**Background**

We build storage systems for warehouses that keep goods in uniform boxes, and sell them to warehouse operators and spare-parts stores. Our racks need a transport shuttle: a vehicle that drives freely on the floor, climbs the rack uprights by itself, and fetches or stores one box on either side of the aisle. We expect to build 100 a year.

**Goals**

- Carry a box of 600 x 800 x 200 mm and 50 kg, its centre of gravity up to 150 mm beside the middle of the 600 mm width.
- Set the box down with its near face at least 10 mm behind the uprights' faces.
- Drive at 1.4 m/s or more.
- Climb 14 m, laden, within 40 s.
- Make 50 such climbs between charges.

**Constraints**

- Uprights: channels with a toothed rack in the middle, module 3 and 20 mm wide, its pitch line 2.5 mm in front of the channel's faces. Racks are 804 mm apart along the aisle; faces are 983 mm apart across it. Aisles may be 6 mm wider or narrower, but hold their width within 2 mm over their height.
- Boxes lie with the 800 mm side pointing into the shelf, on guides 550 mm apart in the clear. The lowest guides are 500 mm above the floor.
- Between the uprights, at least 30 mm free on each side while driving.
- Length at most 1,450 mm, height at most 500 mm, empty mass at most 150 kg.
- Charging without contact, over a pad flush with the floor that works across a gap of 15 to 40 mm.
- Dry, indoor, smooth floors, shared with people. Safety functions to PL d of ISO 13849-1.
- It must not drop when power fails. A vehicle that fails up a rack must come down under control.
- We have a general machine shop with welding, sheet work and assembly, and regular suppliers of castings, forgings, mouldings, printed parts, gears, springs, coatings and electronics.

---

**What the aisle and the box demand**

I size everything for 150 kg plus 50 kg: 200 kg, or 1,962 N. Climbing level, each of four corners carries 490 N.

The worst case is a pick. The box is then 920 mm off the centre line and 150 mm off the middle. With racks 489 mm to either side and 402 mm fore and aft, the worst corner gains 490 x (920/489 + 150/402)/4 = 276 N. The outstretched fork adds about 50 N, which makes 815 N.

On the floor the same reach would lift the casters on the far side. With casters 240 mm off centre, a 150 kg vehicle holds back 353 N m, while the box pulls with 50 x 9.81 x 0.68 = 334 N m and the outstretched fork adds about 100. So the fork may leave home only with all four corners engaged in the racks.

**Climbing wheels that draw in**

Fixed pinions are the simplest answer. In mesh, however, their tips stand 492 mm from the centre line. That makes a vehicle 984 mm wide for a 983 mm aisle. So each pinion sits in a head that slides out.

One shaft could link the front and rear pinions. But each head floats by up to 10 mm to suit its upright, so the shaft would need joints at both ends. I give each head its own 400 W servo, brake and absolute encoder, and keep the vehicle level electronically.

The pinion has 30 teeth of module 3. It needs 490 N x 0.045 m = 22 N m to climb and 37 N m during the worst pick. A 20:1 reducer and a 20-tooth gear give 1.27 x 30 x 0.94 x 0.98 = 35 N m rated and 105 N m peak. The brake holds 2.2 x 30 = 66 N m.

Mounting the pinion directly on the reducer would save the gear pair. It would also leave only 4.5 mm between the 86 mm reducer flange and the upright, and hang the tooth load on the reducer's bearings. Instead the pinion runs on two 6005 bearings between two plates. Rollers on the channel's faces set the depth of mesh, and two more hold the rack's flanks with 1.5 mm of play a side.

**Holding the teeth in the rack**

At each end one 16 x 4 mm screw, right- and left-handed, moves two heads on size 15 profile rails. Each nut pushes its head through a 47 N/mm spring. Compressed by 25 mm, the spring gives 1,175 N. At peak torque the teeth push back with 2,340 N x tan 20° = 850 N, so they stay in.

With a thread friction of 0.12 the screw needs about 3.7 N m, and its gearmotor gives 4.3. At that friction the screw locks itself, so a power failure cannot draw the heads in.

**Reaching 920 mm from an 872 mm fork**

A single sliding stage would leave its base altogether. I use two moving stages of 460 mm each, the upper one geared to go twice as far as the lower.

The racks reach 433.5 mm from their middle, so one central gear would run off before 460 mm. Each rack therefore has two linked gears, 44 or 46 mm off centre, and one of them is always in mesh.

A 200 W servo through 40:1 pushes the middle stage with 490 N at 0.38 m/s. The table moves with half that force at twice that speed.

At full reach each stage hangs on rollers 360 mm apart. The outer pair takes 490 x 875/360 = 1,190 N. With the load 150 mm off the middle, one side bears 1,190 x (0.5 + 150/180) = 1,590 N, or about 1,720 N with the fork's own weight. For that contact I line the aluminium 7075 beams with hardened steel strips.

The table widens to 500 mm in the middle. This supports the offset load and leaves 25 mm to each shelf guide.

**Driving and turning**

Two 160 mm wheels amidships steer by their speed difference, and four swivel casters carry the rest. Rigid wheels could lose grip between the casters, so each is sprung by ±10 mm. The spring gives 234 N and its lever turns that into 234 x 256/150 = 400 N at the tyre. Accelerating 200 kg at 0.7 m/s² takes 70 N a tyre, a friction of 0.18. A 16:1 reducer gives 19 N m and 1.57 m/s.

**A frame of plates**

A welded tube frame would need machining after welding to bring the head rails parallel. I use two bulkheads and two side plates of 9.53 mm aluminium 6061-T6, laser cut, on a folded pan. Each bulkhead's rail grooves are milled in one set-up.

At 100 vehicles a year the skins are laser-cut, folded 5052 sheet, which needs no tool for each panel. That gives flat facets and butt seams. The tyre is the exception: TPU moulded on its hub, because it must be bonded there. Pinions and gears are hobbed from 42CrMo4 and induction hardened.

**Supply, controls and cables**

Climbing laden takes 1,962 N x 0.47 m/s = 920 W mechanically, about 25 A at 48 V. A 48 V, 25 Ah battery stands behind the charging receiver, whose face is 22 mm over the floor.

Drives and controls stand on two shelves low in the frame. The harness is tied to five rods above them and runs through rings on the side plates. Slack loops follow the heads and wheel arms. Each nose and each side of a deck has one keyed plug; lamps and antenna unplug at their own ends.

Scanners, safety controller and position switches are bought to PL d. The wheels run only with the fork home and the heads in; the slide motors run only on the floor.

**Assembly and service**

1. Plates go on the pan, then casters, wheel units and heads.
2. Receiver, shelves, rods, battery and harness follow.
3. The fork comes as a bench-built unit, then the decks, then the table.
4. Flanks, noses and lamps close the vehicle.

Run out, the table frees the decks. With the rear deck and the two rear bands off, the battery slides back and lifts out.

**Check against the brief**

- Box and offset: the loads on pinions and rollers are worked out for both. The strength of fork, heads and frame, and the fork's sag, are not shown and have to be worked out before release. The worst pinion needs 37 N m against 35 rated, so a pick is a short overload. To be tested for heat.
- Set-down depth: met. With 5 mm of box play and the widest aisle, 920 - 405 - 494.5 = 20.5 mm.
- Drive speed: met, 1.57 m/s.
- 14 m climb: met, 30 s at rated speed.
- 50 climbs: 25 A x 48 V x 30 s is 10 Wh each, so 500 of 1,200 Wh. Driving and controls use the rest. The controls' 120 W alone would empty it in under 6 hours, so this stays open until the buyer gives the time and distance of a round; then to be tested.
- Side clearance: met, 35 mm to the racks' teeth in the narrowest aisle, over the 896 mm width. The heads' new catches, drawn in, may stand out by 5 mm at most.
- Length and height: met, 1,314 mm over the screw heads and 454 mm over the eyes.
- Mass: likely missed. The parts come to about 143 kg before cables. The pan is of 2.3 mm sheet and the skins are of 1.5; with 3.0 and 1.9 it would be 148. Of the 7 kg left to the 150 allowed, lower scanners like the present ones take about 2 with their stands, and the other 5 will probably not do for harness and catches. If they weigh more, the frame plates must be lightened too; the stiffness then has to be worked out for the lighter plates. The first vehicle must be weighed.
- Aisle variation: covered by the head travel. The widest aisle takes 53 mm to full mesh and 9 to load the springs, of 63. Where the uprights are furthest apart, only 2 of 6 mm of mesh would remain if the springs were fully pushed back. That is a contact ratio of about 0.5, too little to run on, so the new catches must also hold the heads deeper in mesh. To be tested.
- Shelf guides and lowest shelf: met, a 500 mm table whose box stops end 400 mm above the floor.
- Charging gap: met, 22 mm.
- PL d: components chosen for it; the complete functions are still to be validated. The scanners look out about 300 mm above the floor and pass over a person lying down. So the need for floors shared with people is missed, which is the main open point. A second pair must look out well under 200 mm, through a slot in each nose, on a safety controller with more inputs. The present pair stays, to see beside the corners that swing out in a turn; the fields of view of all four have to be worked out again.
- Power failure: brakes and self-locking screws hold; to be tested.
- Recovery: a trolley can feed the vehicle's own drives. If a drive has failed, a hoist takes the four eyes and the heads are wound in by hand. Either way someone must reach the vehicle on a platform. If the fork's drive fails with the fork run out, nothing can lift its brake: it must get a release by hand, so that the fork can be pushed home first. To be tested.
- 100 a year: suits the chosen processes; not costed.

Two weak spots remain. The slide motor has only about 16 % in hand at rated torque, so the screw's friction must be measured first. And no hook grips behind the uprights, so the vehicle depends on being braced between them and could fall if they spread. Each head must get a catch behind the channel's edge that also opens by hand, for the recovery; if the channel offers none to grip, interlocked gates must keep people out of the aisle while a vehicle is up.

**Before it climbs or drives near people**

Catches, lower scanners and the fork's hand release are not yet in the model that follows. All three hold up its release.

design.py (build123d, millimetres) builds the pieces and their assembly, and ends with product, the parts list, where each made piece names the folder of its shop programs. Its other words: bodies: what moves as one, the first standing still; joins: how the copies of a body hold; joints: a tree, each at 0 in the pose drawn; stops: copies that meet at the end of a range; couples: gears, screws, belts and cables; rolls: how it runs on the floor; springs: their two ends; cables: drawn only; order: each copy with the way it comes from, and how far; show: about six seconds of the product at work; along: threaded on before the wire is fixed; carries: the load of its use; yearly: how many are made in a year; spec: the ratings, loads, sizes and flows of such a product; drives: what moves each axis; tools: tool points with their payload. Part 1 of 5:

FILE: design.py
"""A free-roaming, rack-climbing vehicle that carries one box of 50 kg.

z is up, the nose with the controls looks toward -y, and "left" is -x.
Bulkheads, heads and decks repeat by a half turn about z; the two drive units are mirror images of each other.
"""
import math
from collections import defaultdict
from functools import cache

from build123d import *


# ---------------------------------------------------------------- stock and threads
BEZEL_T, SKIN, PAN_T, THIN, STOUT, PLATE, THICK = 1.52, 1.52, 2.29, 4.76, 6.35, 9.53, 12.7
BEND_R, PAN_R, THIN_R, STOUT_R = 2, 4, 7, 11
PITCH = {3: 0.5, 4: 0.7, 5: 0.8, 6: 1, 8: 1.25}
CORE = {3: 2.5, 4: 3.3, 5: 4.2, 6: 5, 8: 6.8}
CLEAR = {3: 3.4, 4: 4.5, 5: 5.5, 6: 6.6, 8: 9}
SUNK_HEAD = 2.24                                      # ISO 10642 head, in thread diameters
CLINCH = {3: (4.2, 6.3, 1.5), 4: (5.4, 7.9, 2)}       # self-clinching nut: shank, body, height
STANDOFF = {3: 4.2, 4: 7.1}                           # self-clinching standoff: barrel
LEAD_IN, SEAT_GRIP = 0.5, 0.02                        # chamfer of a seat; interference of a bearing's outer ring
EDGE_BREAK = 0.3                                      # on cut edges that a hand meets
X, Y, Z = Vector(1, 0, 0), Vector(0, 1, 0), Vector(0, 0, 1)
SIDES = {"left": -1, "right": 1}
ENDS = {"front": -1, "rear": 1}

# ---------------------------------------------------------------- skin (the quarter at +x, +y)
HALF_W, FLANK_Y = 440, 390
SKIRT_Z, DECK_Z = 22, 350
CREASE = Vector(HALF_W, FLANK_Y, DECK_Z)              # the three corners of the lamp facet
CORNER = Vector(395, 548, 243)
TIP = Vector(202, 655, 217)
SEAM, EDGE_BACK = 1, 4                                # gap at a butt seam; how far a panel ends short of a crease under a bezel
SKIRT_SCREW_Z, PAN_RIM_Z, PAN_RELIEF = 39, 50, 8
NOSE_SCREW_X, FLANK_SCREW_Y = (-161, 0, 161), (-300, 0, 300)
STRAP_LEG, STRAP_SCREW, STRAP_SCREW_Z = 24, 13, (72, 141, 210)
NOTCH_Y, NOTCH_Z = 132, 312
DECK_Y, DECK_RIM, DECK_WELL_Z = (127, 370), 26, 320
DECK_TONGUE, DECK_TONGUE_Z, DECK_SCREW_Y = (262, 36), (277, 328), (160, 255, 350)
# Head window and its surround: (distance from the crease toward the nose, height).
WINDOW = [(-42, 256), (-42, 132), (4, 132), (4, 152), (24, 152), (24, 132), (66, 132), (66, 167), (86, 167), (86, 243), (60, 243), (60, 256)]
SURROUND = [(-60, 272), (-60, 114), (82, 114), (82, 152), (104, 152), (104, 254), (76, 254), (66, 272)]
SURROUND_SCREWS = [(-51, 243), (-51, 141), (95, 162), (95, 244)]
HATCH_AT, HATCH, HATCH_SCREWS, HATCH_OPENING = (116, 124), (98, 110), (80, 92), (62, 96)
HOOD_LIP_X, HOOD_LIP_Z, HOOD_LIP_SCREW_X, HOOD_LIP_SCREW_Z = 395, 367, (-342, -114, 114, 342), 360
STAY_X, STAY_W, STAY_Y, STAY_FOOT, STAY_SCREW_Y, STAY_TAB_Z = 191, 22, 612, 26, (420, 584), 312

# Lamps
BEZEL_DROP, BEZEL_LAP, BEZEL_TIP, BEZEL_SCREW = 20, 21, 6, 10.5
BEZEL_SIDE_SCREWS, BEZEL_NOSE_SCREWS, BEZEL_HOOD_SCREWS = (0.15, 0.52, 0.89), (0.1, 0.5, 0.9), (0.07, 0.35, 0.63, 0.91)
LAMP_INSET, LAMP_R, PANE_INSET, PANE_R, PANE_T = 14, 9, 10, 12, 3
LAMP_AT, LAMP_HOLES, LAMP_STANDOFF, BOARD_T = (182, 16), 216, 12, 1.6
LAMP_BOARD = [(-114, -7), (114, -7), (114, 6), (20, 46), (-20, 46), (-114, 6)]

# Hood fittings: (x, distance from the middle of the vehicle)
BUTTON_HOLE, ANTENNA_HOLE = 22.3, 6.5
STOP_AT, START_AT, KEYS_AT, RELEASE_AT = (-120, 440), (-164, 440), [(-76, 440), (-32, 440)], (12, 424)
ANTENNA_AT, ANTENNA_L = (-237, 518), 150
DISPLAY_AT, DISPLAY, SCREEN, DISPLAY_SCREWS = (102, 437), (128, 76), (80, 50), (57, 66)
SCANNER_CUT_X, SCANNER_CUT_Y = 80, (486, 637)
SCANNER_Y, SCANNER, SCANNER_SCREWS = 582, (106, 100), (80, 56)
GUARD_Y, GUARD_CHEEK_Z, GUARD_NECK, GUARD_ROOF_Z = (58, -52), (34, 55), 72, 120  # from the middle of the scanner's foot
GUARD_SCREW_Y, GUARD_SCREW_Z = (36, -14), 44
POCKET_X, POCKET_Y, POCKET_Z, POCKET_HOLE = 84, (482, 640), 205, (506, 22)
STAND_TOP, STAND_X, STAND_W, STAND_FOOT, STAND_SCREW_Y = 88, 126, 84, 28, (560, 604)

# ---------------------------------------------------------------- frame
PAN_TOP = SKIRT_Z + PAN_T
RAIL_L, RAIL_T, RAIL_H, RAIL_TOP = 870, 19.05, 88.9, 417
RAIL_WINDOWS, RAIL_PITCH, RAIL_WINDOW, RAIL_WINDOW_Z, RAIL_WINDOW_R = 11, 76, (52, 41), 384, 12
BOX_GAP, BOX_GUIDE_L, BOX_GUIDE_FLARE = 610, 864, (182, 32)                   # for a 600 x 800 box; flare: along, outward
BOX_GUIDE_FOOT, BOX_GUIDE_SCREW_X = 26, (-210, -70, 70, 210)
RAIL_SCREW_X, RAIL_SCREW_Z, EYE_X = (-400, -240, -60, 60, 240, 400), 337.5, 418
BULKHEAD_IN, BULKHEAD_X, BULKHEAD_FOOT_X, BULKHEAD_WAIST_X = FLANK_Y - PLATE, 434, 330, 264
HEAD_GAP_Z, HEAD_GAP_Y, HEAD_SILL, WINDOW_R = (140, 259), 160, (364, 164), 15
BULKHEAD_LOW_WINDOW, BULKHEAD_HIGH_WINDOW = (116, 82, 124, 76), (116, 267, 120, 112)  # centre and size
SIDE_OUT = 306.5
SIDE_X = SIDE_OUT - PLATE / 2
SIDE_TAB_Z, SIDE_TAB, SIDE_SCREW_Z = 82, 36, (45, 120, 303, 318)
SIDE_LEAD_WINDOW = (-265, 84, 160, 62)
SIDE_WINDOWS = [SIDE_LEAD_WINDOW, (275, 84, 140, 62), (0, 255, 270, 70), (268, 303, 154, 40), (-268, 303, 154, 40)]
PAN_SIDE_SCREW_Y, PAN_BULKHEAD_SCREW_X = (-350, -220, -90, 90, 220, 350), (-240, 0, 240)

# ---------------------------------------------------------------- servo and reducer
MOTOR, MOTOR_PILOT, MOTOR_PCD, MOTOR_SHAFT, MOTOR_FLANGE_T = 60, 50, 70, 14, 7  # 60 mm servo flange
MOTOR_L, FORK_MOTOR_L, BRAKE_L, ENCODER_L, PLUG_H = 140, 120, 34, 24, 12
REDUCER_FLANGE, REDUCER_FLANGE_T, REDUCER_PILOT, REDUCER_PCD, REDUCER_L = 86, 4, 64, 79, 62.5
OUTPUT_D, OUTPUT_PCD, OUTPUT_OUT, OUTPUT_PILOT = 40, 31.5, 19.5, 2            # ISO 9409-1-31.5-4-M5
DOWEL, DOWEL_AT = 5, (OUTPUT_PCD / 2, 0)                                      # ISO 2338 5 x 10, half in the flange
DOWEL_ROOM = DOWEL + 0.1                                                      # its hole in a hub or gear, which the pilot alone centres
RATIO, HEAD_RATIO, FORK_RATIO, SLIDE_RATIO = 16, 20, 40, 15
MOTOR_NM, FORK_MOTOR_NM, SLIDE_MOTOR_NM, MOTOR_RPM, GEAR_YIELD = 1.27, 0.64, 0.32, 3000, 0.94
SERVO_PEAK, SLIDE_PEAK = 3, 1.6                       # the drives' current limits, in rated currents

# ---------------------------------------------------------------- running gear
TRACK, WHEEL_D, WHEEL_W, HUB_D, HUB_WEB, HUB_DISH, CROWN = 700, 160, 50, 146, 10, 132, 1
HUB_BAND = (20, 1.5)                                  # the knurled band on the rim: width, height
AXLE_Z = WHEEL_D / 2
ARM_X = TRACK / 2 - WHEEL_W / 2 + OUTPUT_PILOT - OUTPUT_OUT
ARM_L, ARM_T, ARM_R, ARM_HUB_R, ARM_THIN, ARM_SWING = 150, 31.75, 50, 22, (-86, 122), 3.8
ARM_TAIL, ARM_TAIL_H, ARM_STOP, ARM_SLOT = 132, 15, 62, 16
PIVOT_D, PIVOT_FLANGE, PIVOT_PCD, BUSH = 20, (50, 6), 36, (23, 12, 30, 1)     # bush: outside, length, flange, flange thickness
PIVOT_L = PLATE + ARM_T + 2 * BUSH[3] + 0.5
SPRING_Y, SPRING_D, SPRING_WIRE, SPRING_L, SPRING_FREE, SPRING_COILS = 106, 30, 3.5, 75, 104, 10
SEAT, SEAT_SPIGOT = (30, 4), (22, 10)
SPRING_Z = AXLE_Z + ARM_TAIL_H + SEAT[1]
SPRING_BLOCK, SPRING_BLOCK_SCREW = (38.1, 25.4, 34), 12
SPRING_BLOCK_Z = SPRING_Z + SPRING_L + SEAT[1] + SPRING_BLOCK[1] / 2
SAFETY_SWITCH, SAFETY_SWITCH_HOLES = (40, 26, 20), [(-34, -8), (-34, 8)]      # holes: from the middle of its face
SAFETY_SWITCH_SLOT = 1.5                              # how far its slots let it be set, either way
BARREL_SWITCH, BARREL_HOLE, BARREL_NUT = (12, 50), 12.5, (17, 4)              # M12x1 safety switch, IEC 60947-5-2; its nuts: flats, height
FLOOR_SWITCH_AT = (-ARM_TAIL - 2.5, AXLE_Z + 7)       # lets go of the arm's tail when the wheel has sunk 4 mm
WHEEL_CUT = (384, 72)
BUFFER = (14, 12)
CASTER_X, CASTER_Y, CASTER_H, CASTER_D, CASTER_TRAIL, CASTER_PLATE, CASTER_HOLES, CASTER_CUT = 240, 472, 100, 75, 26, (80, 4), 60, 140
BRACKET_W, BRACKET_Z, BRACKET_SCREWS = 90, 32, (58, 50, 28)                   # screws: height, spread across, spread up

# ---------------------------------------------------------------- climbing heads (the one at +x, +y, drawn in)
CLIMB_MODULE, PINION_TEETH, GEAR_TEETH, CLIMB_FACE, BACKLASH = 3, 30, 20, 20, 0.15
PINION_X, PINION_Z, PINION_HUB = 394, 203, 76
MESH_STROKE, AISLE_OFF = 50, 6                        # to full mesh in an aisle of true width; how much wider or narrower an aisle may be
FLOAT, RESERVE = 10, 1                                # a head's travel on its spring; what is left of it while the vehicle climbs
ENGAGE_STROKE = MESH_STROKE + AISLE_OFF / 2           # to full mesh in the widest aisle
LOCK_STROKE, STROKE = MESH_STROKE + FLOAT - RESERVE, ENGAGE_STROKE + FLOAT
GEAR_X = PINION_X - CLIMB_MODULE * (PINION_TEETH + GEAR_TEETH) / 2
B6005, B6003, RING = (25, 47, 12), (17, 35, 10), (30, 2)
PINION_W = 2 * B6005[2] + RING[1]
HEAD_GAP = PINION_W + 2 * RING[1]
GUIDE_W, GUIDE_L, GUIDE_PITCH, BLOCK, BLOCK_SCREWS, BLOCK_THREAD = 15, 160, 60, (61, 34, 28), 26, 5  # size 15 profile rail
GUIDE_SEAT, BLOCK_WASHER, BLOCK_SCREW_L = (GUIDE_W + 0.2, 1), (9, 0.8), 18    # a rail's groove: width, depth
GUIDE_Y = FLANK_Y - GUIDE_SEAT[1]
CARRIER_Y = GUIDE_Y + BLOCK[2]                        # the carrier's inner face
CHEEK_Y = CARRIER_Y - HEAD_GAP - THICK                # the cheek's inner face
HEAD_Y = CARRIER_Y - HEAD_GAP / 2
NOSE_R, LOBE_R, ROLLER_AT, HEAD_TOP = 33, 15, (418, 160), 253
SIDE_ROLLER_AT, SIDE_PLAY, SIDE_ROLLER_NOSE = (434, 190), 1.5, (10, 14, 30)   # its cone: start, end, angle
SIDE_ROLLER_D = HEAD_GAP + THICK - CLIMB_FACE - 2 * SIDE_PLAY
SIDE_ROLLER_FIT = 0.05                                # play of its bore on the KR16's ring, for the retaining compound
MESH_GAP = 1.5                                        # from the mesh switch to the rollers' track, set with a feeler gauge
MESH_SWITCH_AT = (ROLLER_AT[0] + B6005[1] / 2 - MESH_GAP, HEAD_TOP - SAFETY_SWITCH[1] / 2)
POST_X, POST_SPREAD, POST_D = 352, 80, 14
SPIGOT, CAP, STUD_HEAD = (16, 12.1), (44, 6), (31, 6)
BLOCKS_AT, CARRIER_TAIL = [(150, 150), (320, 276)], 120
CARRIER_WINDOW, GEAR_ACCESS = [(188, 166), (284, 172), (284, 258), (188, 218)], 46
SCREW_D, SCREW_LEAD, SCREW_HALF, JOURNAL_HALF, KEY = 16, 4, 220, 56, (5, 30)  # Tr16x4, DIN 6885 key
SCREW_SOCKET = (6, 8)                                 # hexagon in each end, for winding it by hand: flats, depth
LUG, LUG_HOLE, LUG_SCREWS, SCREW_Z = (19.05, 44.45, 40), 19.5, 32, 215
SCREW_Y = CARRIER_Y + THICK + LUG[2] / 2
NUT_X, NUT_FLANGE, NUT_BARREL = 82, (12, 44), 24      # the flange's inner face; its length and width
NUT_PLAY = 1.5                                        # from its flat to the carrier; raw plate, block, groove and pedestal take 0.8 at most
HEAD_SPRING_D, HEAD_SPRING_WIRE, HEAD_SPRING_L, HEAD_SPRING_FREE, HEAD_SPRING_COILS = 36, 5.5, 70, 86, 7  # 47 N/mm
LUG_X = (NUT_X - LUG[0] / 2, NUT_X + NUT_FLANGE[0] + HEAD_SPRING_L + LUG[0] / 2)
SLIDE_BOX, SLIDE_MOTOR, SLIDE_SCREWS, RELEASE_LEVER = (60, 56, 68), (52, 110), 52, (6, 70)
PEDESTAL, PEDESTAL_NOSE, PEDESTAL_SCREWS = 72, 26, 44
PEDESTAL_X = (SLIDE_BOX[0] + THICK) / 2
SWITCH_AT, SWITCH_GAP = (CARRIER_TAIL + 4, 179), 2    # sees the carrier in the last 5 mm of its way in
PHOTOCELL, PHOTOCELL_SCREWS, FINDER_AT, DECK_EYE_AT = (31, 20, 11), 25, (374, 240), (416, 335)
BOX_SENSOR_AT, BOX_SENSOR_L = (-385, 275), 8

# ---------------------------------------------------------------- telescopic fork
FORK_HALF, FORK_BAR_HALF, FORK_STROKE, FORK_Z = 436, 432, 460, 314
FORK_BASE_Y, FORK_TABLE_Y, FORK_SCREW_Y = 125, 112, (-118, 118)
WING_Y, WING_X, WING_WINDOW, WING_WINDOW_AT = 250, (280, 220), (170, 84), (100, 180)  # x: at the root and at the tip
FORK_MODULE, DOUBLER_TEETH, FORK_TEETH, FORK_FACE, RACK = 2, 18, 48, 12, (9.525, 15.875)
IDLER_TEETH, IDLER_HUB, DOUBLER_FACE, RACK_TEETH = 26, 24, 25, 138
DOUBLER_R, FORK_PITCH_R, RACK_PITCH = FORK_MODULE * DOUBLER_TEETH / 2, FORK_MODULE * FORK_TEETH / 2, math.pi * FORK_MODULE
DOUBLER_X, RACK_HALF = DOUBLER_R + FORK_MODULE * IDLER_TEETH / 2, RACK_TEETH * RACK_PITCH / 2
RACK_SCREW_X, DRIVE_LANE, BUFFER_LANES = (-330, -110, 110, 330), -23, (30, 50)
BUFFER_X = FORK_STROKE - FORK_BAR_HALF + BUFFER[0] / 2
FORK_FLOOR = FORK_Z + THIN
FORK_AXIS = FORK_FLOOR + RACK[1] - FORK_MODULE + DOUBLER_R
TABLE_Z = 2 * FORK_AXIS - FORK_FLOOR
BEAM_Y, BEAM, TRACK_GAP, GROOVE_OFF = 72, (22.225, 57.15), 16.2, 13
STRIP, STRIP_BEVEL, BOND = (11.112, 2), (8, 1), 0.05  # a track's steel strips; their lead-in: along, deep; the adhesive under them
GROOVE = (TRACK_GAP + 2 * (STRIP[1] + BOND), 11.5)
GROOVE_RAMP, HEAD_BELOW = 0.8, 0.5                    # fall of a track's floor at its ends; how far the screws lie under it
BAR_Y, BAR, BAR_DOWEL_X = 96, (15.875, 28.575), 315
DOWEL_SEAT, DOWEL_SLOT_L = DOWEL + 0.05, DOWEL + 2    # base and table take a bar's dowels in one hole and one slot of that width
FOLLOWER, FOLLOWER_STUD = (16, 11), (16, 8)                                   # KR16: roller; length of the stud and of its plain shank
THRUST_PAD = (15, 13.1, 0.8)                          # diameter, its face from the stud's shoulder, chamfer
FOLLOWER_X, BAR_SCREW_X = (-405, -225, -45, 45, 225, 405), (-385, -135, 135, 385)
RIB_WAIST, RIB_END, RIB_WAIST_Y, END_Y, END_SCREW = 14, 19, 56, 81.5, (76.5, 12)
DOUBLER_SHAFT, DOUBLER_BUSH, SHAFT_SEAT, SPACER = 12, 16, 7, (15.875, 1.6)
DOUBLER_JOURNAL = DOUBLER_SHAFT - 0.03                # shafts and studs run in bushes that are pressed in over a sizing mandrel, to 12 H7
SHAFT_L = 2 * (BEAM_Y + SHAFT_SEAT) - 1               # a millimetre short of its two seats, so that the ribs alone set the stage's width
DRIVE_IDLER_X, IDLER_STUD = 46.2, (10, 16, 3)         # at this spread both are in step with rack and pinion; stud: seat, head, its height
IDLER_SCREW, IDLER_THREAD, IDLER_WASHER = (5, 12), 10.5, (5.3, 15, 2)         # hold a stud from behind the mount; washer DIN 7349 M5
DRIVE_IDLER_Z = FORK_AXIS - RIB_WAIST - RACK[1] + FORK_MODULE - DOUBLER_R
FORK_PINION_Z = DRIVE_IDLER_Z - math.sqrt((FORK_PITCH_R + DOUBLER_R) ** 2 - DRIVE_IDLER_X ** 2)
MOUNT_Y = DRIVE_LANE - FORK_FACE / 2 + OUTPUT_PILOT - OUTPUT_OUT
MOUNT_HALF, MOUNT_SCREW_X, GEAR_PLAY = 82, (-74, -18, 18, 74), 0.3
CENTRE_SWITCH_AT, FLAG = (RACK_SCREW_X[2], -46), (12, 8)                      # 18 mm from the drive rack
BOX_L, BOX_PLAY, BOX_STOP, BOX_STOP_BEVEL, BOX_STOP_SCREW_Y = 800, 5, (25.4, 180, 12.7), 4, 65
BOX_STOP_X = BOX_L / 2 + BOX_PLAY + BOX_STOP[0] / 2

# ---------------------------------------------------------------- supply and controls
BATTERY, BATTERY_Y, BAND_X, BAND_W, BAND_FOOT, BAND_LIP, BAND_SCREWS, TRAY_RIM = (330, 175, 160), 205, 115, 40, 24, 30, 20, 25
BAND_PAD, BAND_GAP = (20, 3), 2                       # foam pad: width, free thickness; its thickness as fitted
RECEIVER, RECEIVER_FLANGE, RECEIVER_SCREWS = (150, 26), (176, 5), 162
SHELF_X, SHELF_STANDOFF, FRONT_SHELF_Y, REAR_SHELF_Y, REAR_WING = 274, 10, (-372, -95), (60, 372), (176, 330)
SHELF_Z = PAN_TOP + SHELF_STANDOFF
FRONT_SHELF_POSTS = [(x, y) for x in (-264, -110, 130, 264) for y in (-362, -105)]
REAR_SHELF_POSTS = [(s * x, y) for s in (-1, 1) for x, y in ((264, 70), (186, 208), (264, 362), (100, 351))]
FOOT_L, FOOT_T, SOCKET = 10, 3, (12, 7, 6)
UNITS = {  # width, length, height, sockets, grams, what it is
    "Servo drive": (34, 110, 78, 9, 330, "servo drive 48 V 15 A, 35 A peak, CANopen, with two-channel inputs for torque-off and safe speed limit, and safe brake output"),
    "Slide driver": (26, 70, 50, 7, 120, "brushless motor driver 48 V 8 A, CANopen, with current limit, two-channel torque-off and brake output"),
    "Computer": (105, 110, 48, 11, 750, "fanless industrial computer 24 V 25 W with Wi-Fi, three CAN ports, Ethernet and digital inputs and outputs"),
    "Safety controller": (68, 110, 95, 24, 450, "safety controller 24 V 6 W, PL d, with twenty two-channel inputs, eight two-channel outputs and Ethernet"),
    "Network switch": (28, 80, 85, 4, 220, "Ethernet switch 24 V 3 W"),
    "Gyro": (36, 36, 16, 1, 50, "inertial and tilt sensor 24 V 1 W, CAN"),
    "Converter": (62, 100, 42, 4, 480, "DC-DC converter 48 V to 24 V 240 W, with input fuse and remote switch"),
    "Bus block": (30, 110, 36, 14, 190, "two-pole fuse block 58 V 100 A with ten 15 A outlets, finger-safe"),
    "Contactor": (42, 54, 58, 4, 260, "DC contactor 48 V 100 A with switched precharge, coil 24 V 4 W"),
    "Main fuse": (26, 70, 28, 2, 70, "MIDI fuse 58 V 60 A in a covered holder"),
    "Rescue fuse": (26, 70, 28, 2, 70, "blade fuse 58 V 15 A in a covered holder"),
    "Brake chopper": (60, 110, 34, 1, 420, "brake chopper 56 V with resistor 200 W and thermal cut-out"),
}
FRONT_UNITS = {  # where each stands on its shelf
    "front left head": ("Servo drive", -200, -296), "front right head": ("Servo drive", 200, -296),
    "left wheel": ("Servo drive", -240, -165), "right wheel": ("Servo drive", 240, -165), "fork": ("Servo drive", 190, -165),
    "front slides": ("Slide driver", 152, -300), "computer": ("Computer", 68, -296), "switch": ("Network switch", -12, -300),
    "safety": ("Safety controller", -66, -296), "gyro": ("Gyro", -140, -300), "converter": ("Converter", -20, -165), "bus": ("Bus block", 80, -165),
}
REAR_UNITS = {
    "rear left head": ("Servo drive", -200, 296), "rear right head": ("Servo drive", 200, 296), "rear slides": ("Slide driver", -250, 290),
    "chopper": ("Brake chopper", -224, 132), "fuse": ("Main fuse", 250, 290), "first contactor": ("Contactor", 201, 140), "second contactor": ("Contactor", 250, 140),
}
IO_AT, IO_BOARD, IO_HOLES, IO_STANDOFF = (-135, -170), (120, 80), (110, 70), 12
IO_SUPPLY = [(x, -28) for x in range(-40, 9, 16)]     # 24 V in, then three outlets
IO_SENSORS = [(11.5 * k, 30) for k in range(-4, 5)]
IO_LAMPS, IO_LINK, LAMP_PLUG = [(x, 14) for x in range(-44, 5, 16)], (38, 4), (94, 2)
CABLE_RING, CABLE_RING_AT, CABLE_RING_SCREW = (40, 38, 10, 4), (95, 275), 27  # height, reach, width, wall
ISOLATOR_BACK, ISOLATOR_Z, ISOLATOR_W, ISOLATOR_FOOT, RESCUE_Z = 44, 142, 50, 28, 98
RESCUE_FUSE_AT = (205, -580)                          # on the pan, beside the rescue socket
LACING_D, LACING_Y, LACING_Z = 9.525, (-347, -232, -62, 62, 347), 154         # the rods that the harness is tied to
NOSE_LOOM_AT, DECK_LOOM_AT, LOOM_BACK, LOOM_FRONT = (250, 305), (160, 305), 24, 34  # connectors of the covers; their ends from the plate's face


# ================================================================ places and tools of the drawing
def flip(v, sx=1, sy=1):
    return Vector(v.X * sx, v.Y * sy, v.Z)


def level(v):
    return Vector(v.X, v.Y, 0)


def spot(point, way=Z, across=None):
    """A place at point whose z looks along way."""
    return Plane(tuple(point), x_dir=across and tuple(across), z_dir=tuple(way)).location


def spots(seats, depth=0):
    """Places for seats (point, way), sunk by depth."""
    return [spot(point - way * depth, way) for point, way in seats]


def backs(seats, depth):
    """The same seats, seen from the far side of a wall of that depth."""
    return [(point - way * depth, -way) for point, way in seats]


def mirrored(seats, xs=(1,), ys=(1,)):
    return [(flip(point, sx, sy), flip(way, sx, sy)) for sx in xs for sy in ys for point, way in seats]


def corners(across, along):
    return [(sx * across / 2, sy * along / 2) for sx in (-1, 1) for sy in (-1, 1)]


def circle(diameter, first=0):
    """Four points on a bolt circle."""
    return [(diameter / 2 * math.cos(math.radians(a)), diameter / 2 * math.sin(math.radians(a))) for a in range(first, 360, 90)]


BOTH = (-1, 1)
ALIGN_UP = (Align.CENTER, Align.CENTER, Align.MIN)
ALIGN_DOWN = (Align.CENTER, Align.CENTER, Align.MAX)
SIDE_WAY, SIDE_L = level(CORNER - CREASE).normalized(), level(CORNER - CREASE).length
NOSE_WAY, NOSE_L = level(CORNER - TIP).normalized(), level(CORNER - TIP).length
SIDE_N, NOSE_N = SIDE_WAY.cross(Z), Z.cross(NOSE_WAY)
HOOD_SLOPE = (DECK_Z - TIP.Z) / (TIP.Y - FLANK_Y)
HOOD_N = Vector(0, HOOD_SLOPE, 1).normalized()
LAMP_N = (CORNER - CREASE).cross(TIP - CREASE).normalized()


def on_flank(s, z):
    """The seat at s beyond the crease, toward the nose; a negative s lies on the flat of the flank."""
    return (level(CREASE) + (SIDE_WAY if s > 0 else Y) * s + Z * z, SIDE_N if s > 0 else X)


def on_nose(s, z):
    """The seat on the slanted nose facet, s from its inner crease."""
    return (level(TIP) + NOSE_WAY * s + Z * z, NOSE_N)


def on_hood(x, y):
    return (Vector(x, y, TIP.Z + (TIP.Y - y) * HOOD_SLOPE), HOOD_N)


def hood_place(x, y):
    """A place on the front hood, with x across the vehicle."""
    return spot(*mirrored([on_hood(x, y)], ys=[-1])[0], X)


def along_crease(a, b, normal, inside, shares):
    """Seats for the bezel screws on the wall of that normal, beside its crease a to b."""
    into = normal.cross(b - a).normalized()
    into *= math.copysign(1, into.dot(inside - a))
    return [(a + (b - a) * share + into * BEZEL_SCREW, normal) for share in shares]


def lamp_place(sx, sy):
    """The place of a lamp's board on the inside of its bezel: x along the hood's edge, y away from it."""
    along = (TIP - CREASE).normalized()
    away = along.cross(LAMP_N)
    away, normal = flip(away, sx, sy), flip(LAMP_N, sx, sy)
    return spot(flip(CREASE + along * LAMP_AT[0], sx, sy) + away * LAMP_AT[1], normal, away.cross(normal))


SKIRT_NOSE = [(Vector(x, TIP.Y, SKIRT_SCREW_Z), Y) for x in NOSE_SCREW_X] + mirrored([on_nose(NOSE_L / 2, SKIRT_SCREW_Z)], BOTH)
SKIRT_FLANK = [(Vector(HALF_W, y, SKIRT_SCREW_Z), X) for y in FLANK_SCREW_Y] + mirrored([on_flank(SIDE_L / 2, SKIRT_SCREW_Z)], ys=BOTH)
SKIRT_SEATS = mirrored(SKIRT_NOSE, ys=BOTH) + mirrored(SKIRT_FLANK, BOTH)
STRAP_FLANK = [on_flank(SIDE_L - STRAP_SCREW, z) for z in STRAP_SCREW_Z]
STRAP_NOSE = [on_nose(NOSE_L - STRAP_SCREW, z) for z in STRAP_SCREW_Z]
BEZEL_FLANK = along_crease(CREASE, CORNER, SIDE_N, level(CORNER), BEZEL_SIDE_SCREWS)
BEZEL_NOSE = along_crease(TIP, CORNER, NOSE_N, level(CORNER), BEZEL_NOSE_SCREWS) + along_crease(CREASE, TIP, HOOD_N, on_hood(0, FLANK_Y)[0], BEZEL_HOOD_SCREWS)
SURROUND_SEATS = [on_flank(s, z) for s, z in SURROUND_SCREWS]
TONGUE_SEATS = [(Vector(HALF_W, DECK_TONGUE[0], z), X) for z in DECK_TONGUE_Z]
HATCH_SEATS = mirrored([on_nose(HATCH_AT[0] + s, HATCH_AT[1] + z) for s, z in corners(*HATCH_SCREWS)], ys=[-1])
HATCH_PLACE = spot(*mirrored([on_nose(*HATCH_AT)], ys=[-1])[0], flip(NOSE_WAY, 1, -1))
LIP_SEATS = [(Vector(x, -FLANK_Y - SKIN, HOOD_LIP_SCREW_Z), -Y) for x in HOOD_LIP_SCREW_X]
STAY_SEATS = mirrored([on_hood(0, y) for y in STAY_SCREW_Y], ys=[-1])
STAY_FOOT_Y = STAY_Y + STAY_FOOT / 2 + 2
DISPLAY_HOLES = [(k * DISPLAY_SCREWS[0], s * DISPLAY_SCREWS[1] / 2) for k in (-1, 0, 1) for s in BOTH]
STAND_HOLES = [(s * (STAND_X + STAND_FOOT / 2 + 3), -y) for s in BOTH for y in STAND_SCREW_Y]
BAND_HOLES = corners(BAND_SCREWS, BATTERY[1] + BAND_FOOT + 8)
ISOLATOR_PLACE = spot(level(HATCH_PLACE.position) - flip(NOSE_N, 1, -1) * ISOLATOR_BACK + Z * PAN_TOP, Z, flip(NOSE_WAY, 1, -1))
ISOLATOR_HOLES = [(s * ISOLATOR_W / 4, 8 - ISOLATOR_FOOT) for s in BOTH]
POSTS_AT = [(POST_X, PINION_Z + s * POST_SPREAD / 2) for s in BOTH]
LUG_HOLES = [(x, SCREW_Z + s * LUG_SCREWS / 2) for x in LUG_X for s in BOTH]
BLOCK_HOLES = [(x + u, z + v) for x, z in BLOCKS_AT for u, v in corners(BLOCK_SCREWS, BLOCK_SCREWS)]
GUIDE_HOLES = [(x + STROKE / 2 + k * GUIDE_PITCH, z) for x, z in BLOCKS_AT for k in (-1, 0, 1)]
SLIDE_BUFFERS_AT = [(BLOCKS_AT[0][0] + STROKE / 2 + s * (STROKE + BLOCK[0] + BUFFER[0]) / 2, BLOCKS_AT[0][1] - (GUIDE_W + BUFFER[0]) / 2 - 1) for s in BOTH]
BRACKET_HOLES = [(u, BRACKET_SCREWS[0] + v) for u, v in corners(*BRACKET_SCREWS[1:])]
BOX_GUIDE_HOLES = [(x, (BOX_GAP + BOX_GUIDE_FOOT) / 2 + 3) for x in BOX_GUIDE_SCREW_X]
RESCUE_FUSE_PLACE = Pos(*RESCUE_FUSE_AT, PAN_TOP) * Rot(0, 0, 90)
GUARD_SEATS = mirrored([(Vector(SCANNER[0] / 2, y, GUARD_SCREW_Z), X) for y in GUARD_SCREW_Y], BOTH)
PHOTOCELL_HOLES = [(s * PHOTOCELL_SCREWS / 2, 0) for s in BOTH]
DECK_CABLE_X, DECK_CABLE_HOLE = DECK_EYE_AT[0] - PHOTOCELL[0], 10


def turned(*profile):
    """A solid of revolution about z from its (radius, z) outline."""
    with BuildPart() as body:
        with BuildSketch(Plane.XZ):
            Polygon(*profile, align=None)
        revolve(axis=Axis.Z)
    return body.part


def tube(bore, outside, length):
    return turned((bore / 2, 0), (outside / 2, 0), (outside / 2, length), (bore / 2, length))


def rounded(points, radius):
    with BuildSketch() as outline:
        Polygon(*points, align=None)
        fillet(outline.vertices(), radius)
    return outline.sketch


@cache
def blind(d, depth, core=None):
    """What tap and drill (or drill and reamer) take from a blind hole whose mouth is at z = 0."""
    r, floor = (core or CORE[d]) / 2, depth + (0.1 if core else 2 * PITCH[d])
    return turned((0, 0), (d / 2, 0), (d / 2, -depth), (r, -depth), (r, -floor), (0, -floor - 0.6 * r))


@cache
def sunk(d, depth, below=0):
    """A clearance hole with the countersink of an ISO 10642 head, which lies that far below z = 0."""
    head, r = SUNK_HEAD * d / 2 + below, CLEAR[d] / 2
    return turned((0, 0), (head, 0), (r, r - head), (r, -depth), (0, -depth))


def lead_in(d):
    """The chamfer at the mouth of a seat of diameter d, at z = 0."""
    return turned((0, 0), (d / 2 + LEAD_IN, 0), (d / 2 - LEAD_IN, -2 * LEAD_IN), (0, -2 * LEAD_IN))


def both_faces(at, z0, z1):
    return [spot((*at, z0), -Z), spot((*at, z1), Z)]


def folded(t, r, outward, *walls):
    """Sheet metal of thickness t and inside radius r. Each wall is given by the corners of its face, with the metal behind it;
    outward is the way that the first one faces. Every further wall is bent off an earlier one along its own first edge."""
    walls, normals, bends = [[Vector(p) for p in wall] for wall in walls], [Vector(outward)], []

    def trim(wall, origin, into):
        kept = []
        for p, q in zip(wall, wall[1:] + wall[:1]):
            a, b = (p - origin).dot(into), (q - origin).dot(into)
            kept += [p] * (a >= 0) + ([p + (q - p) * (a / (a - b))] if a * b < 0 else [])
        return kept

    def inward(wall, origin, line):
        way = sum(wall, Vector()) / len(wall) - origin
        return (way - line * way.dot(line)).normalized()

    for k, wall in enumerate(walls[1:], 1):
        a, line = wall[0], (wall[1] - wall[0]).normalized()
        j = next(j for j in reversed(range(k)) if all(abs((p - walls[j][0]).dot(normals[j])) < 1e-4 for p in wall[:2]))
        back, ahead = inward(walls[j], a, line), inward(wall, a, line)
        normals.append(line.cross(ahead) * -line.cross(back).dot(normals[j]))
        radius = -(r + t) if ahead.dot(normals[j]) < 0 else r
        angle = normals[j].get_angle(normals[k])
        setback = abs(radius) * math.tan(math.radians(angle / 2))
        walls[j], walls[k] = trim(walls[j], a + back * setback, back), trim(wall, a + ahead * setback, ahead)
        bends.append((j, k, a, line, back, ahead, setback, radius, angle))
    with BuildPart() as sheet:
        for wall, normal in zip(walls, normals):
            extrude(Face(Wire.make_polygon(wall)), t, dir=-normal)
        for j, k, a, line, back, ahead, setback, radius, angle in bends:
            spans = [sorted((p - a).dot(line) for p in walls[i] if abs((p - a).dot(way) - setback) < 1e-4) for i, way in ((j, back), (k, ahead))]
            p, q = (a + back * setback + line * s for s in (max(span[0] for span in spans), min(span[-1] for span in spans)))
            section = Face(Wire.make_polygon([p, q, q - normals[j] * t, p - normals[j] * t]))
            add(Solid.revolve(section, angle, Axis(p + normals[j] * radius, normals[j].cross(normals[k]))))
    return sheet.part


def strip(t, r, outward, half, *path):
    """A bent strip whose face runs through the points of path, and reaches half to either side of it."""
    path = [Vector(p) for p in path]
    return folded(t, r, outward, *([a - half, a + half, b + half, b - half] for a, b in zip(path, path[1:])))


def gear_outline(module, teeth):
    """Involute teeth of 20 degrees, with one tooth on +x."""
    pitch = module * teeth / 2
    base, root, tip = pitch * math.cos(math.radians(20)), pitch - 1.25 * module, pitch + module
    involute = lambda r: math.tan(a := math.acos(min(base / r, 1))) - a
    half = lambda r: (math.pi * module / 2 - BACKLASH) / (2 * pitch) + involute(pitch) - involute(r)
    polar = lambda r, a: (r * math.cos(a), r * math.sin(a))
    low, step = max(base, root), 2 * math.pi / teeth
    radii = [low + (tip - low) * (k / 4) ** 1.5 for k in range(5)]
    edges = []
    for a in (k * step for k in range(teeth)):
        for s in BOTH:
            edges.append(Edge.make_spline([polar(r, a + s * half(r)) for r in radii]))
            if low > root:
                edges.append(Edge.make_line(polar(root, a + s * half(low)), polar(low, a + s * half(low))))
        edges.append(Edge.make_three_point_arc(polar(tip, a - half(tip)), polar(tip, a), polar(tip, a + half(tip))))
        edges.append(Edge.make_three_point_arc(polar(root, a + half(low)), polar(root, a + step / 2), polar(root, a + step - half(low))))
    return Face(Wire.combine(edges)[0])


# ================================================================ skins
def round_the_crease(outline, radius):
    """A body that carries an outline through the flank, square to the sheet on both sides of the crease."""
    with BuildPart() as body:
        for way, normal, keep in ((Y, X, -1), (SIDE_WAY, SIDE_N, 1)):
            with BuildSketch(Plane(level(CREASE), way, normal)):
                add(rounded(outline, radius))
                with Locations((keep * (DECK_Z - 2), 0)):
                    Rectangle(2 * DECK_Z, 2 * DECK_Z, mode=Mode.INTERSECT)
            extrude(amount=5, both=True)
    return body.part


def make_flank():
    """The side skin: a flat between the cross rails, and a facet toward each nose."""
    wing = [on_flank(s, z)[0] for s, z in ((0, DECK_Z - EDGE_BACK), (0, SKIRT_Z), (SIDE_L - SEAM, SKIRT_Z), (SIDE_L - SEAM, CORNER.Z - EDGE_BACK))]
    flat = [(HALF_W, y, z) for y, z in ((-FLANK_Y, SKIRT_Z), (FLANK_Y, SKIRT_Z), (FLANK_Y, DECK_Z), (-FLANK_Y, DECK_Z))]
    window = round_the_crease(WINDOW, 3)
    with BuildPart() as flank:
        add(folded(SKIN, BEND_R, X, flat, wing, [flip(p, 1, -1) for p in wing]))
        with BuildSketch(Plane.YZ.offset(HALF_W)):
            with Locations((0, DECK_Z)):
                RectangleRounded(2 * NOTCH_Y, 2 * (DECK_Z - NOTCH_Z), 5)
        extrude(amount=-SKIN, mode=Mode.SUBTRACT)
        add([window, window.mirror(Plane.XZ)], mode=Mode.SUBTRACT)
        with Locations(spots(SKIRT_FLANK + mirrored(STRAP_FLANK + TONGUE_SEATS, ys=BOTH))):
            Hole(CLEAR[4] / 2, 3)
        with Locations(spots(mirrored(BEZEL_FLANK + SURROUND_SEATS, ys=BOTH))):
            Hole(CLINCH[4][0] / 2, 3)
    return flank.part


def nose(controls):
    """Nose wall and hood from one blank, with the cut-out of the scanner."""
    front = lambda seat, sx=1: flip(seat[0], sx, -1)
    top = TIP.Z - EDGE_BACK
    wall = [(x, -TIP.Y, z) for x, z in ((-TIP.X, SKIRT_Z), (TIP.X, SKIRT_Z), (TIP.X, TIP.Z), (-TIP.X, TIP.Z))]
    wings = [[front(on_nose(s, z), sx) for s, z in ((0, top), (0, SKIRT_Z), (NOSE_L - SEAM, SKIRT_Z), (NOSE_L - SEAM, CORNER.Z - EDGE_BACK))] for sx in BOTH]
    lip_y, low, high = FLANK_Y + SKIN, TIP.X - EDGE_BACK, HALF_W - SKIN - EDGE_BACK
    hood = [front(on_hood(x, y)) for x, y in ((-low, TIP.Y), (low, TIP.Y), (high, lip_y), (-high, lip_y))]
    lip = [front(on_hood(x, lip_y)) for x in (-HOOD_LIP_X, HOOD_LIP_X)] + [(x, -lip_y, HOOD_LIP_Z) for x in (HOOD_LIP_X, -HOOD_LIP_X)]
    with BuildPart() as shell:
        add(folded(SKIN, BEND_R, -Y, wall, *wings, hood, lip))
        with BuildSketch(Plane.XZ.offset(FLANK_Y)):  # the lip follows the windows of the rail
            add(rail_windows())
        extrude(amount=SKIN, mode=Mode.SUBTRACT)
        with BuildSketch(Plane(hood_place(0, sum(SCANNER_CUT_Y) / 2))):
            RectangleRounded(2 * SCANNER_CUT_X, (SCANNER_CUT_Y[1] - SCANNER_CUT_Y[0]) / HOOD_N.Z, 4)
        extrude(amount=-SKIN, mode=Mode.SUBTRACT)
        stays = [(point + X * s * STAY_X, way) for point, way in STAY_SEATS for s in BOTH]
        with Locations(spots(mirrored(SKIRT_NOSE + mirrored(STRAP_NOSE, BOTH), ys=[-1]) + LIP_SEATS + stays)):
            Hole(CLEAR[4] / 2, 3)
        with Locations(spots(mirrored(BEZEL_NOSE, BOTH, [-1]) + (HATCH_SEATS if controls else []))):
            Hole(CLINCH[4][0] / 2, 3)
        with Locations([hood_place(*at) for at in [STOP_AT] + ([START_AT, *KEYS_AT, RELEASE_AT] if controls else [])]):
            Hole(BUTTON_HOLE / 2, 3)
        if controls:
            with Locations(hood_place(*ANTENNA_AT)):
                Hole(ANTENNA_HOLE / 2, 3)
            with BuildSketch(Plane(hood_place(*DISPLAY_AT))):
                RectangleRounded(SCREEN[0] + 5, SCREEN[1] + 5, 2)
                with Locations(DISPLAY_HOLES):
                    Circle(CLEAR[3] / 2)
            with BuildSketch(Plane(HATCH_PLACE)):
                RectangleRounded(*HATCH_OPENING, 6)
            extrude(amount=-SKIN, mode=Mode.SUBTRACT)
    return shell.part


def make_front_nose():
    return nose(controls=True)


def make_rear_nose():
    return nose(controls=False)  # with a second stop button


def surround(sy):
    """The doubler round a head window."""
    (s0, s1), (z0, z1) = ((min(v) - 1, max(v) + 1) for v in zip(*SURROUND))
    walls = [[on_flank(s, z)[0] for s, z in ((0, z0), (0, z1), (end, z1), (end, z0))] for end in (s0, s1)]
    with BuildPart() as plate:
        add(folded(SKIN, BEND_R + SKIN, -X, *walls))
        add(round_the_crease(SURROUND, 5), mode=Mode.INTERSECT)
        add(round_the_crease(WINDOW, 3), mode=Mode.SUBTRACT)
        with Locations(spots(SURROUND_SEATS)):
            Hole(CLEAR[4] / 2, 3)
        if sy < 0:
            mirror(about=Plane.XZ, mode=Mode.REPLACE)
    return plate.part


def make_surround_a():
    return surround(1)


def make_surround_b():
    return surround(-1)


def lamp_outline(inset, radius, sy=1):
    """The lamp facet, inset and rounded, in the plane of its board."""
    plane = Plane(lamp_place(1, sy))
    points = [plane.to_local_coords(flip(p, 1, sy)) for p in (CREASE, CORNER, TIP)[::sy]]
    with BuildSketch() as outline:
        Polygon(*[(p.X, p.Y) for p in points], align=None)
        offset(amount=-inset - radius, kind=Kind.INTERSECTION)
        offset(amount=radius)
    return outline.sketch


def bezel(sy):
    """The black lamp facet, with a flange on the flank, on the nose wall and on the hood. A tab of the last one closes the tip."""
    def edge(a, b, short_a, short_b):
        way = (b - a).normalized()
        return a + way * short_a, b - way * short_b

    side, wall, hood = edge(CREASE, CORNER, BEZEL_TIP, 2), edge(CORNER, TIP, 2, BEZEL_TIP), edge(TIP, CREASE, BEZEL_TIP, BEZEL_TIP)
    drop, lap = -Z * BEZEL_DROP, -X * BEZEL_LAP
    tab = [TIP - X * SEAM, TIP + lap, TIP + lap - Z * BEZEL_TIP, TIP - X * SEAM + drop]
    flanges = [[a, b, b + drop, a + drop] for a, b in (side, edge(CORNER, TIP, 2, SEAM))] + [[*hood, hood[1] + lap, tab[1], tab[0]]]
    with BuildPart() as frame:
        add(folded(BEZEL_T, BEND_R, -LAMP_N, [side[0], CORNER, wall[1], *hood], *flanges, tab))
        with BuildSketch(Plane(lamp_place(1, 1))):
            add(lamp_outline(LAMP_INSET, LAMP_R))
            with GridLocations(LAMP_HOLES, 0, 2, 1):
                Circle(STANDOFF[3] / 2)
        extrude(amount=BEZEL_T, mode=Mode.SUBTRACT)
        with Locations(spots(BEZEL_FLANK + BEZEL_NOSE)):
            Hole(CLEAR[4] / 2, 3)
        if sy < 0:
            mirror(about=Plane.XZ, mode=Mode.REPLACE)
    return frame.part


def make_bezel_a():
    return bezel(1)


def make_bezel_b():
    return bezel(-1)


def make_lamp_pane():
    with BuildPart() as pane:
        extrude(lamp_outline(PANE_INSET, PANE_R), PANE_T / 2, dir=Z, both=True)
    return pane.part


def make_lamp_board():
    with BuildPart() as board:
        with BuildSketch():
            Polygon(*LAMP_BOARD, align=None)
            with GridLocations(LAMP_HOLES, 0, 2, 1):
                Circle(1.6, mode=Mode.SUBTRACT)
        extrude(amount=BOARD_T)
    return board.part


def make_io_board():
    with BuildPart() as board:
        with BuildSketch():
            Rectangle(*IO_BOARD)
            with Locations(corners(*IO_HOLES)):
                Circle(1.6, mode=Mode.SUBTRACT)
        extrude(amount=BOARD_T)
    return board.part


def inside_corner(point, a, b, depth):
    """Where two walls with the normals a and b meet, depth behind their faces."""
    return point - (a + b) * (depth / (1 + a.dot(b)))


STRAP_HEEL = inside_corner(level(CORNER), SIDE_N, NOSE_N, SKIN) + Z * (STRAP_SCREW_Z[0] + STRAP_SCREW_Z[-1]) / 2

def make_corner_strap():
    """The angle behind the seam between flank and nose wall; it serves either hand, turned over."""
    half = Z * ((STRAP_SCREW_Z[-1] - STRAP_SCREW_Z[0]) / 2 + 8)
    with BuildPart() as angle:
        add(strip(SKIN, BEND_R, SIDE_N, half, STRAP_HEEL - SIDE_WAY * STRAP_LEG, STRAP_HEEL, STRAP_HEEL - NOSE_WAY * STRAP_LEG))
        with Locations(spots(STRAP_FLANK + STRAP_NOSE, SKIN)):
            Hole(CLINCH[4][0] / 2, 3)
    return angle.part


def make_hatch():
    with BuildPart() as hatch:
        with BuildSketch():
            RectangleRounded(*HATCH, 5)
            with Locations(corners(*HATCH_SCREWS)):
                Circle(CLEAR[4] / 2, mode=Mode.SUBTRACT)
        extrude(amount=SKIN)
    return hatch.part


def make_display_bezel():
    with BuildPart() as frame:
        with BuildSketch():
            RectangleRounded(*DISPLAY, 3)
            RectangleRounded(*SCREEN, 1, mode=Mode.SUBTRACT)
            with Locations(DISPLAY_HOLES):
                Circle(CLEAR[3] / 2, mode=Mode.SUBTRACT)
        extrude(amount=BEZEL_T)
    return frame.part


def make_deck():
    """The cover between the fork and a cross rail; its tongues take the upper screws of the flanks."""
    x, (y0, y1), rim = HALF_W - SKIN, DECK_Y, DECK_Z - DECK_RIM
    left, right, low = DECK_TONGUE[0] - DECK_TONGUE[1] / 2, DECK_TONGUE[0] + DECK_TONGUE[1] / 2, DECK_TONGUE_Z[0] - 10
    end = [(NOTCH_Y + 3, DECK_Z), (y1, DECK_Z), (y1, rim), (right, rim), (right, low), (left, low), (left, rim), (NOTCH_Y + 3, rim)]
    well = [(u, y0, z) for u, z in ((8 - x, DECK_Z), (x - 8, DECK_Z), (x - 8, DECK_WELL_Z), (8 - x, DECK_WELL_Z))]
    with BuildPart() as deck:
        add(folded(SKIN, BEND_R, Z, [(u, v, DECK_Z) for u, v in ((-x, y0), (x, y0), (x, y1), (-x, y1))], well, *([(s * x, y, z) for y, z in end] for s in BOTH)))
        with BuildSketch(Plane.XY.offset(DECK_Z)):
            with Locations([(s * SIDE_X, y) for s in BOTH for y in DECK_SCREW_Y]):
                Circle(CLEAR[4] / 2)
            with Locations([(s * DECK_EYE_AT[0] + u, DECK_EYE_AT[1]) for s in BOTH for u, _ in PHOTOCELL_HOLES]):
                Circle(CLINCH[3][0] / 2)
            with Locations(BOX_GUIDE_HOLES):
                Circle(CLINCH[4][0] / 2)
            with Locations(BOX_SENSOR_AT):
                Circle(CLEAR[8] / 2)
            with Locations([(s * DECK_CABLE_X, DECK_EYE_AT[1]) for s in BOTH]):
                Circle(DECK_CABLE_HOLE / 2)
        extrude(amount=-SKIN, mode=Mode.SUBTRACT)
        with Locations(spots(mirrored(TONGUE_SEATS, BOTH), SKIN)):
            Hole(CLINCH[4][0] / 2, 3)
    return deck.part


def make_box_guide():
    """Stands on a deck cover and keeps the box in its lane."""
    (run, flare), y, low = BOX_GUIDE_FLARE, BOX_GAP / 2, DECK_Z + PHOTOCELL[2] + 3
    x, sole = BOX_GUIDE_L / 2 - run, BOX_GUIDE_L / 2 - run - 10
    half = [(sole, DECK_Z), (sole, low), (x, low), (x, RAIL_TOP)]
    wall = [(u, y, z) for u, z in half + [(-u, z) for u, z in half[::-1]]]
    foot = [(u, v, DECK_Z) for u, v in ((-sole, y), (sole, y), (sole, y + BOX_GUIDE_FOOT), (-sole, y + BOX_GUIDE_FOOT))]
    path = [(x, y), (x + run, y + flare), (x + run, FLANK_Y - RAIL_T - 0.3)]
    ends = [[(s * u0, v0, low), (s * u0, v0, RAIL_TOP), (s * u1, v1, RAIL_TOP), (s * u1, v1, low)] for s in BOTH for (u0, v0), (u1, v1) in zip(path, path[1:])]
    with BuildPart() as guide:
        add(folded(SKIN, BEND_R, -Y, wall, foot, *ends))
        with Locations([(u, v, DECK_Z) for u, v in BOX_GUIDE_HOLES]):
            Hole(CLEAR[4] / 2, 3)
    return guide.part


def make_hood_stay():
    """Carries the hood from the pan and the bulkhead."""
    under = lambda y: flip(on_hood(0, y)[0], 1, -1) - Z * (SKIN / HOOD_N.Z)
    foot = PAN_TOP + SKIN
    with BuildPart() as stay:
        add(strip(SKIN, BEND_R, Z, X * STAY_W / 2, (0, -STAY_Y - STAY_FOOT, foot), (0, -STAY_Y, foot), under(STAY_Y), under(FLANK_Y), (0, -FLANK_Y, STAY_TAB_Z - 10)))
        with Locations(spots(STAY_SEATS, SKIN) + [Pos(0, -STAY_FOOT_Y, PAN_TOP), spot((0, -FLANK_Y, STAY_TAB_Z), Y)]):
            Hole(CLINCH[4][0] / 2, 3)
    return stay.part


def make_scanner_pocket():
    """The black liner under the hood's cut-out."""
    x, (y0, y1) = POCKET_X, POCKET_Y
    top = lambda y: on_hood(0, y)[0].Z - SKIN / HOOD_N.Z - 1.5
    floor = [(u, -v, POCKET_Z) for u, v in ((-x, y0), (x, y0), (x, y1), (-x, y1))]
    sides = [[(s * x, -v, z) for v, z in ((y0 + 4.5, POCKET_Z), (y1, POCKET_Z), (y1, top(y1)), (y0 + 4.5, top(y0 + 4.5)))] for s in BOTH]
    back = [(u, -y0, z) for u, z in ((4.5 - x, POCKET_Z), (x - 4.5, POCKET_Z), (x - 4.5, top(y0)), (4.5 - x, top(y0)))]
    with BuildPart() as pocket:
        add(folded(SKIN, BEND_R, -Z, floor, *sides, back))
        with Locations([(u, v - SCANNER_Y, POCKET_Z) for u, v in corners(*SCANNER_SCREWS)]):
            Hole(CLEAR[5] / 2, 3)
        with Locations((0, -POCKET_HOLE[0], POCKET_Z)):
            Hole(POCKET_HOLE[1] / 2, 3)
    return pocket.part


def make_scanner_guard():
    """The roof over the scanner's window. Its neck rises in the blind sector, and its cheeks are screwed to the scanner's sides."""
    x, neck, (back, front), (low, high), top = SCANNER[0] / 2, GUARD_NECK / 2, GUARD_Y, GUARD_CHEEK_Z, GUARD_ROOF_Z
    half = [(x, low), (x, high), (neck, high), (neck, top)]
    wall = [(u, back, z) for u, z in half + [(-u, z) for u, z in half[::-1]]]
    tip = GUARD_SCREW_Y[1] - 8
    cheeks = [[(s * x, y, z) for y, z in ((back, low), (back, high), (tip, high), (tip, low))] for s in BOTH]
    half = [(neck, back), (neck, back - 8), (x + SKIN, back - 12), (x + SKIN, front + 3), (x + SKIN - 3, front)]
    roof = [(u, y, top) for u, y in [(-neck, back)] + half + [(-u, y) for u, y in half[:0:-1]]]
    with BuildPart() as guard:
        add(folded(SKIN, BEND_R, -Y, wall, *cheeks, roof))
        with Locations(spots(GUARD_SEATS, -SKIN)):
            Hole(CLEAR[5] / 2, SKIN)
    return guard.part


def make_scanner_stand():
    foot, out = PAN_TOP + PAN_T, STAND_X + STAND_FOOT
    path = [(x, -SCANNER_Y, z) for x, z in ((-out, foot), (-STAND_X, foot), (-STAND_TOP, POCKET_Z), (STAND_TOP, POCKET_Z), (STAND_X, foot), (out, foot))]
    with BuildPart() as stand:
        add(strip(PAN_T, PAN_R, Z, Y * STAND_W / 2, *path))
        leg = (Vector(STAND_X + STAND_TOP, -2 * SCANNER_Y, foot + POCKET_Z) / 2, Vector(POCKET_Z - foot, 0, STAND_X - STAND_TOP))
        with BuildSketch(*(Plane(point, Y, way) for point, way in mirrored([leg], BOTH))):
            RectangleRounded(STAND_W - 40, 120, 12)
        extrude(amount=-PAN_T, mode=Mode.SUBTRACT)
        with Locations([(u, v - SCANNER_Y, POCKET_Z) for u, v in corners(*SCANNER_SCREWS)]):
            Hole(CLEAR[5] / 2, 4)
        with Locations([(x, y, PAN_TOP) for x, y in STAND_HOLES]):
            Hole(CLINCH[4][0] / 2, 4)
    return stand.part


# ================================================================ frame
def half_turn(points):
    return [(s * x, s * y) for s in (1, -1) for x, y in points]


PAN_FRAME_HOLES = half_turn([(SIDE_X, y) for y in PAN_SIDE_SCREW_Y] + [(x, FLANK_Y - PLATE / 2) for x in PAN_BULKHEAD_SCREW_X])
PAN_BAND_HOLES = [(s * BAND_X + u, BATTERY_Y + v) for s in BOTH for u, v in BAND_HOLES]
PAN_FUSE_HOLES = [(RESCUE_FUSE_AT[0] + s * (UNITS["Rescue fuse"][1] + FOOT_L) / 2, RESCUE_FUSE_AT[1]) for s in BOTH]
PAN_ISOLATOR_HOLES = [tuple((ISOLATOR_PLACE * Pos(u, v)).position)[:2] for u, v in ISOLATOR_HOLES]
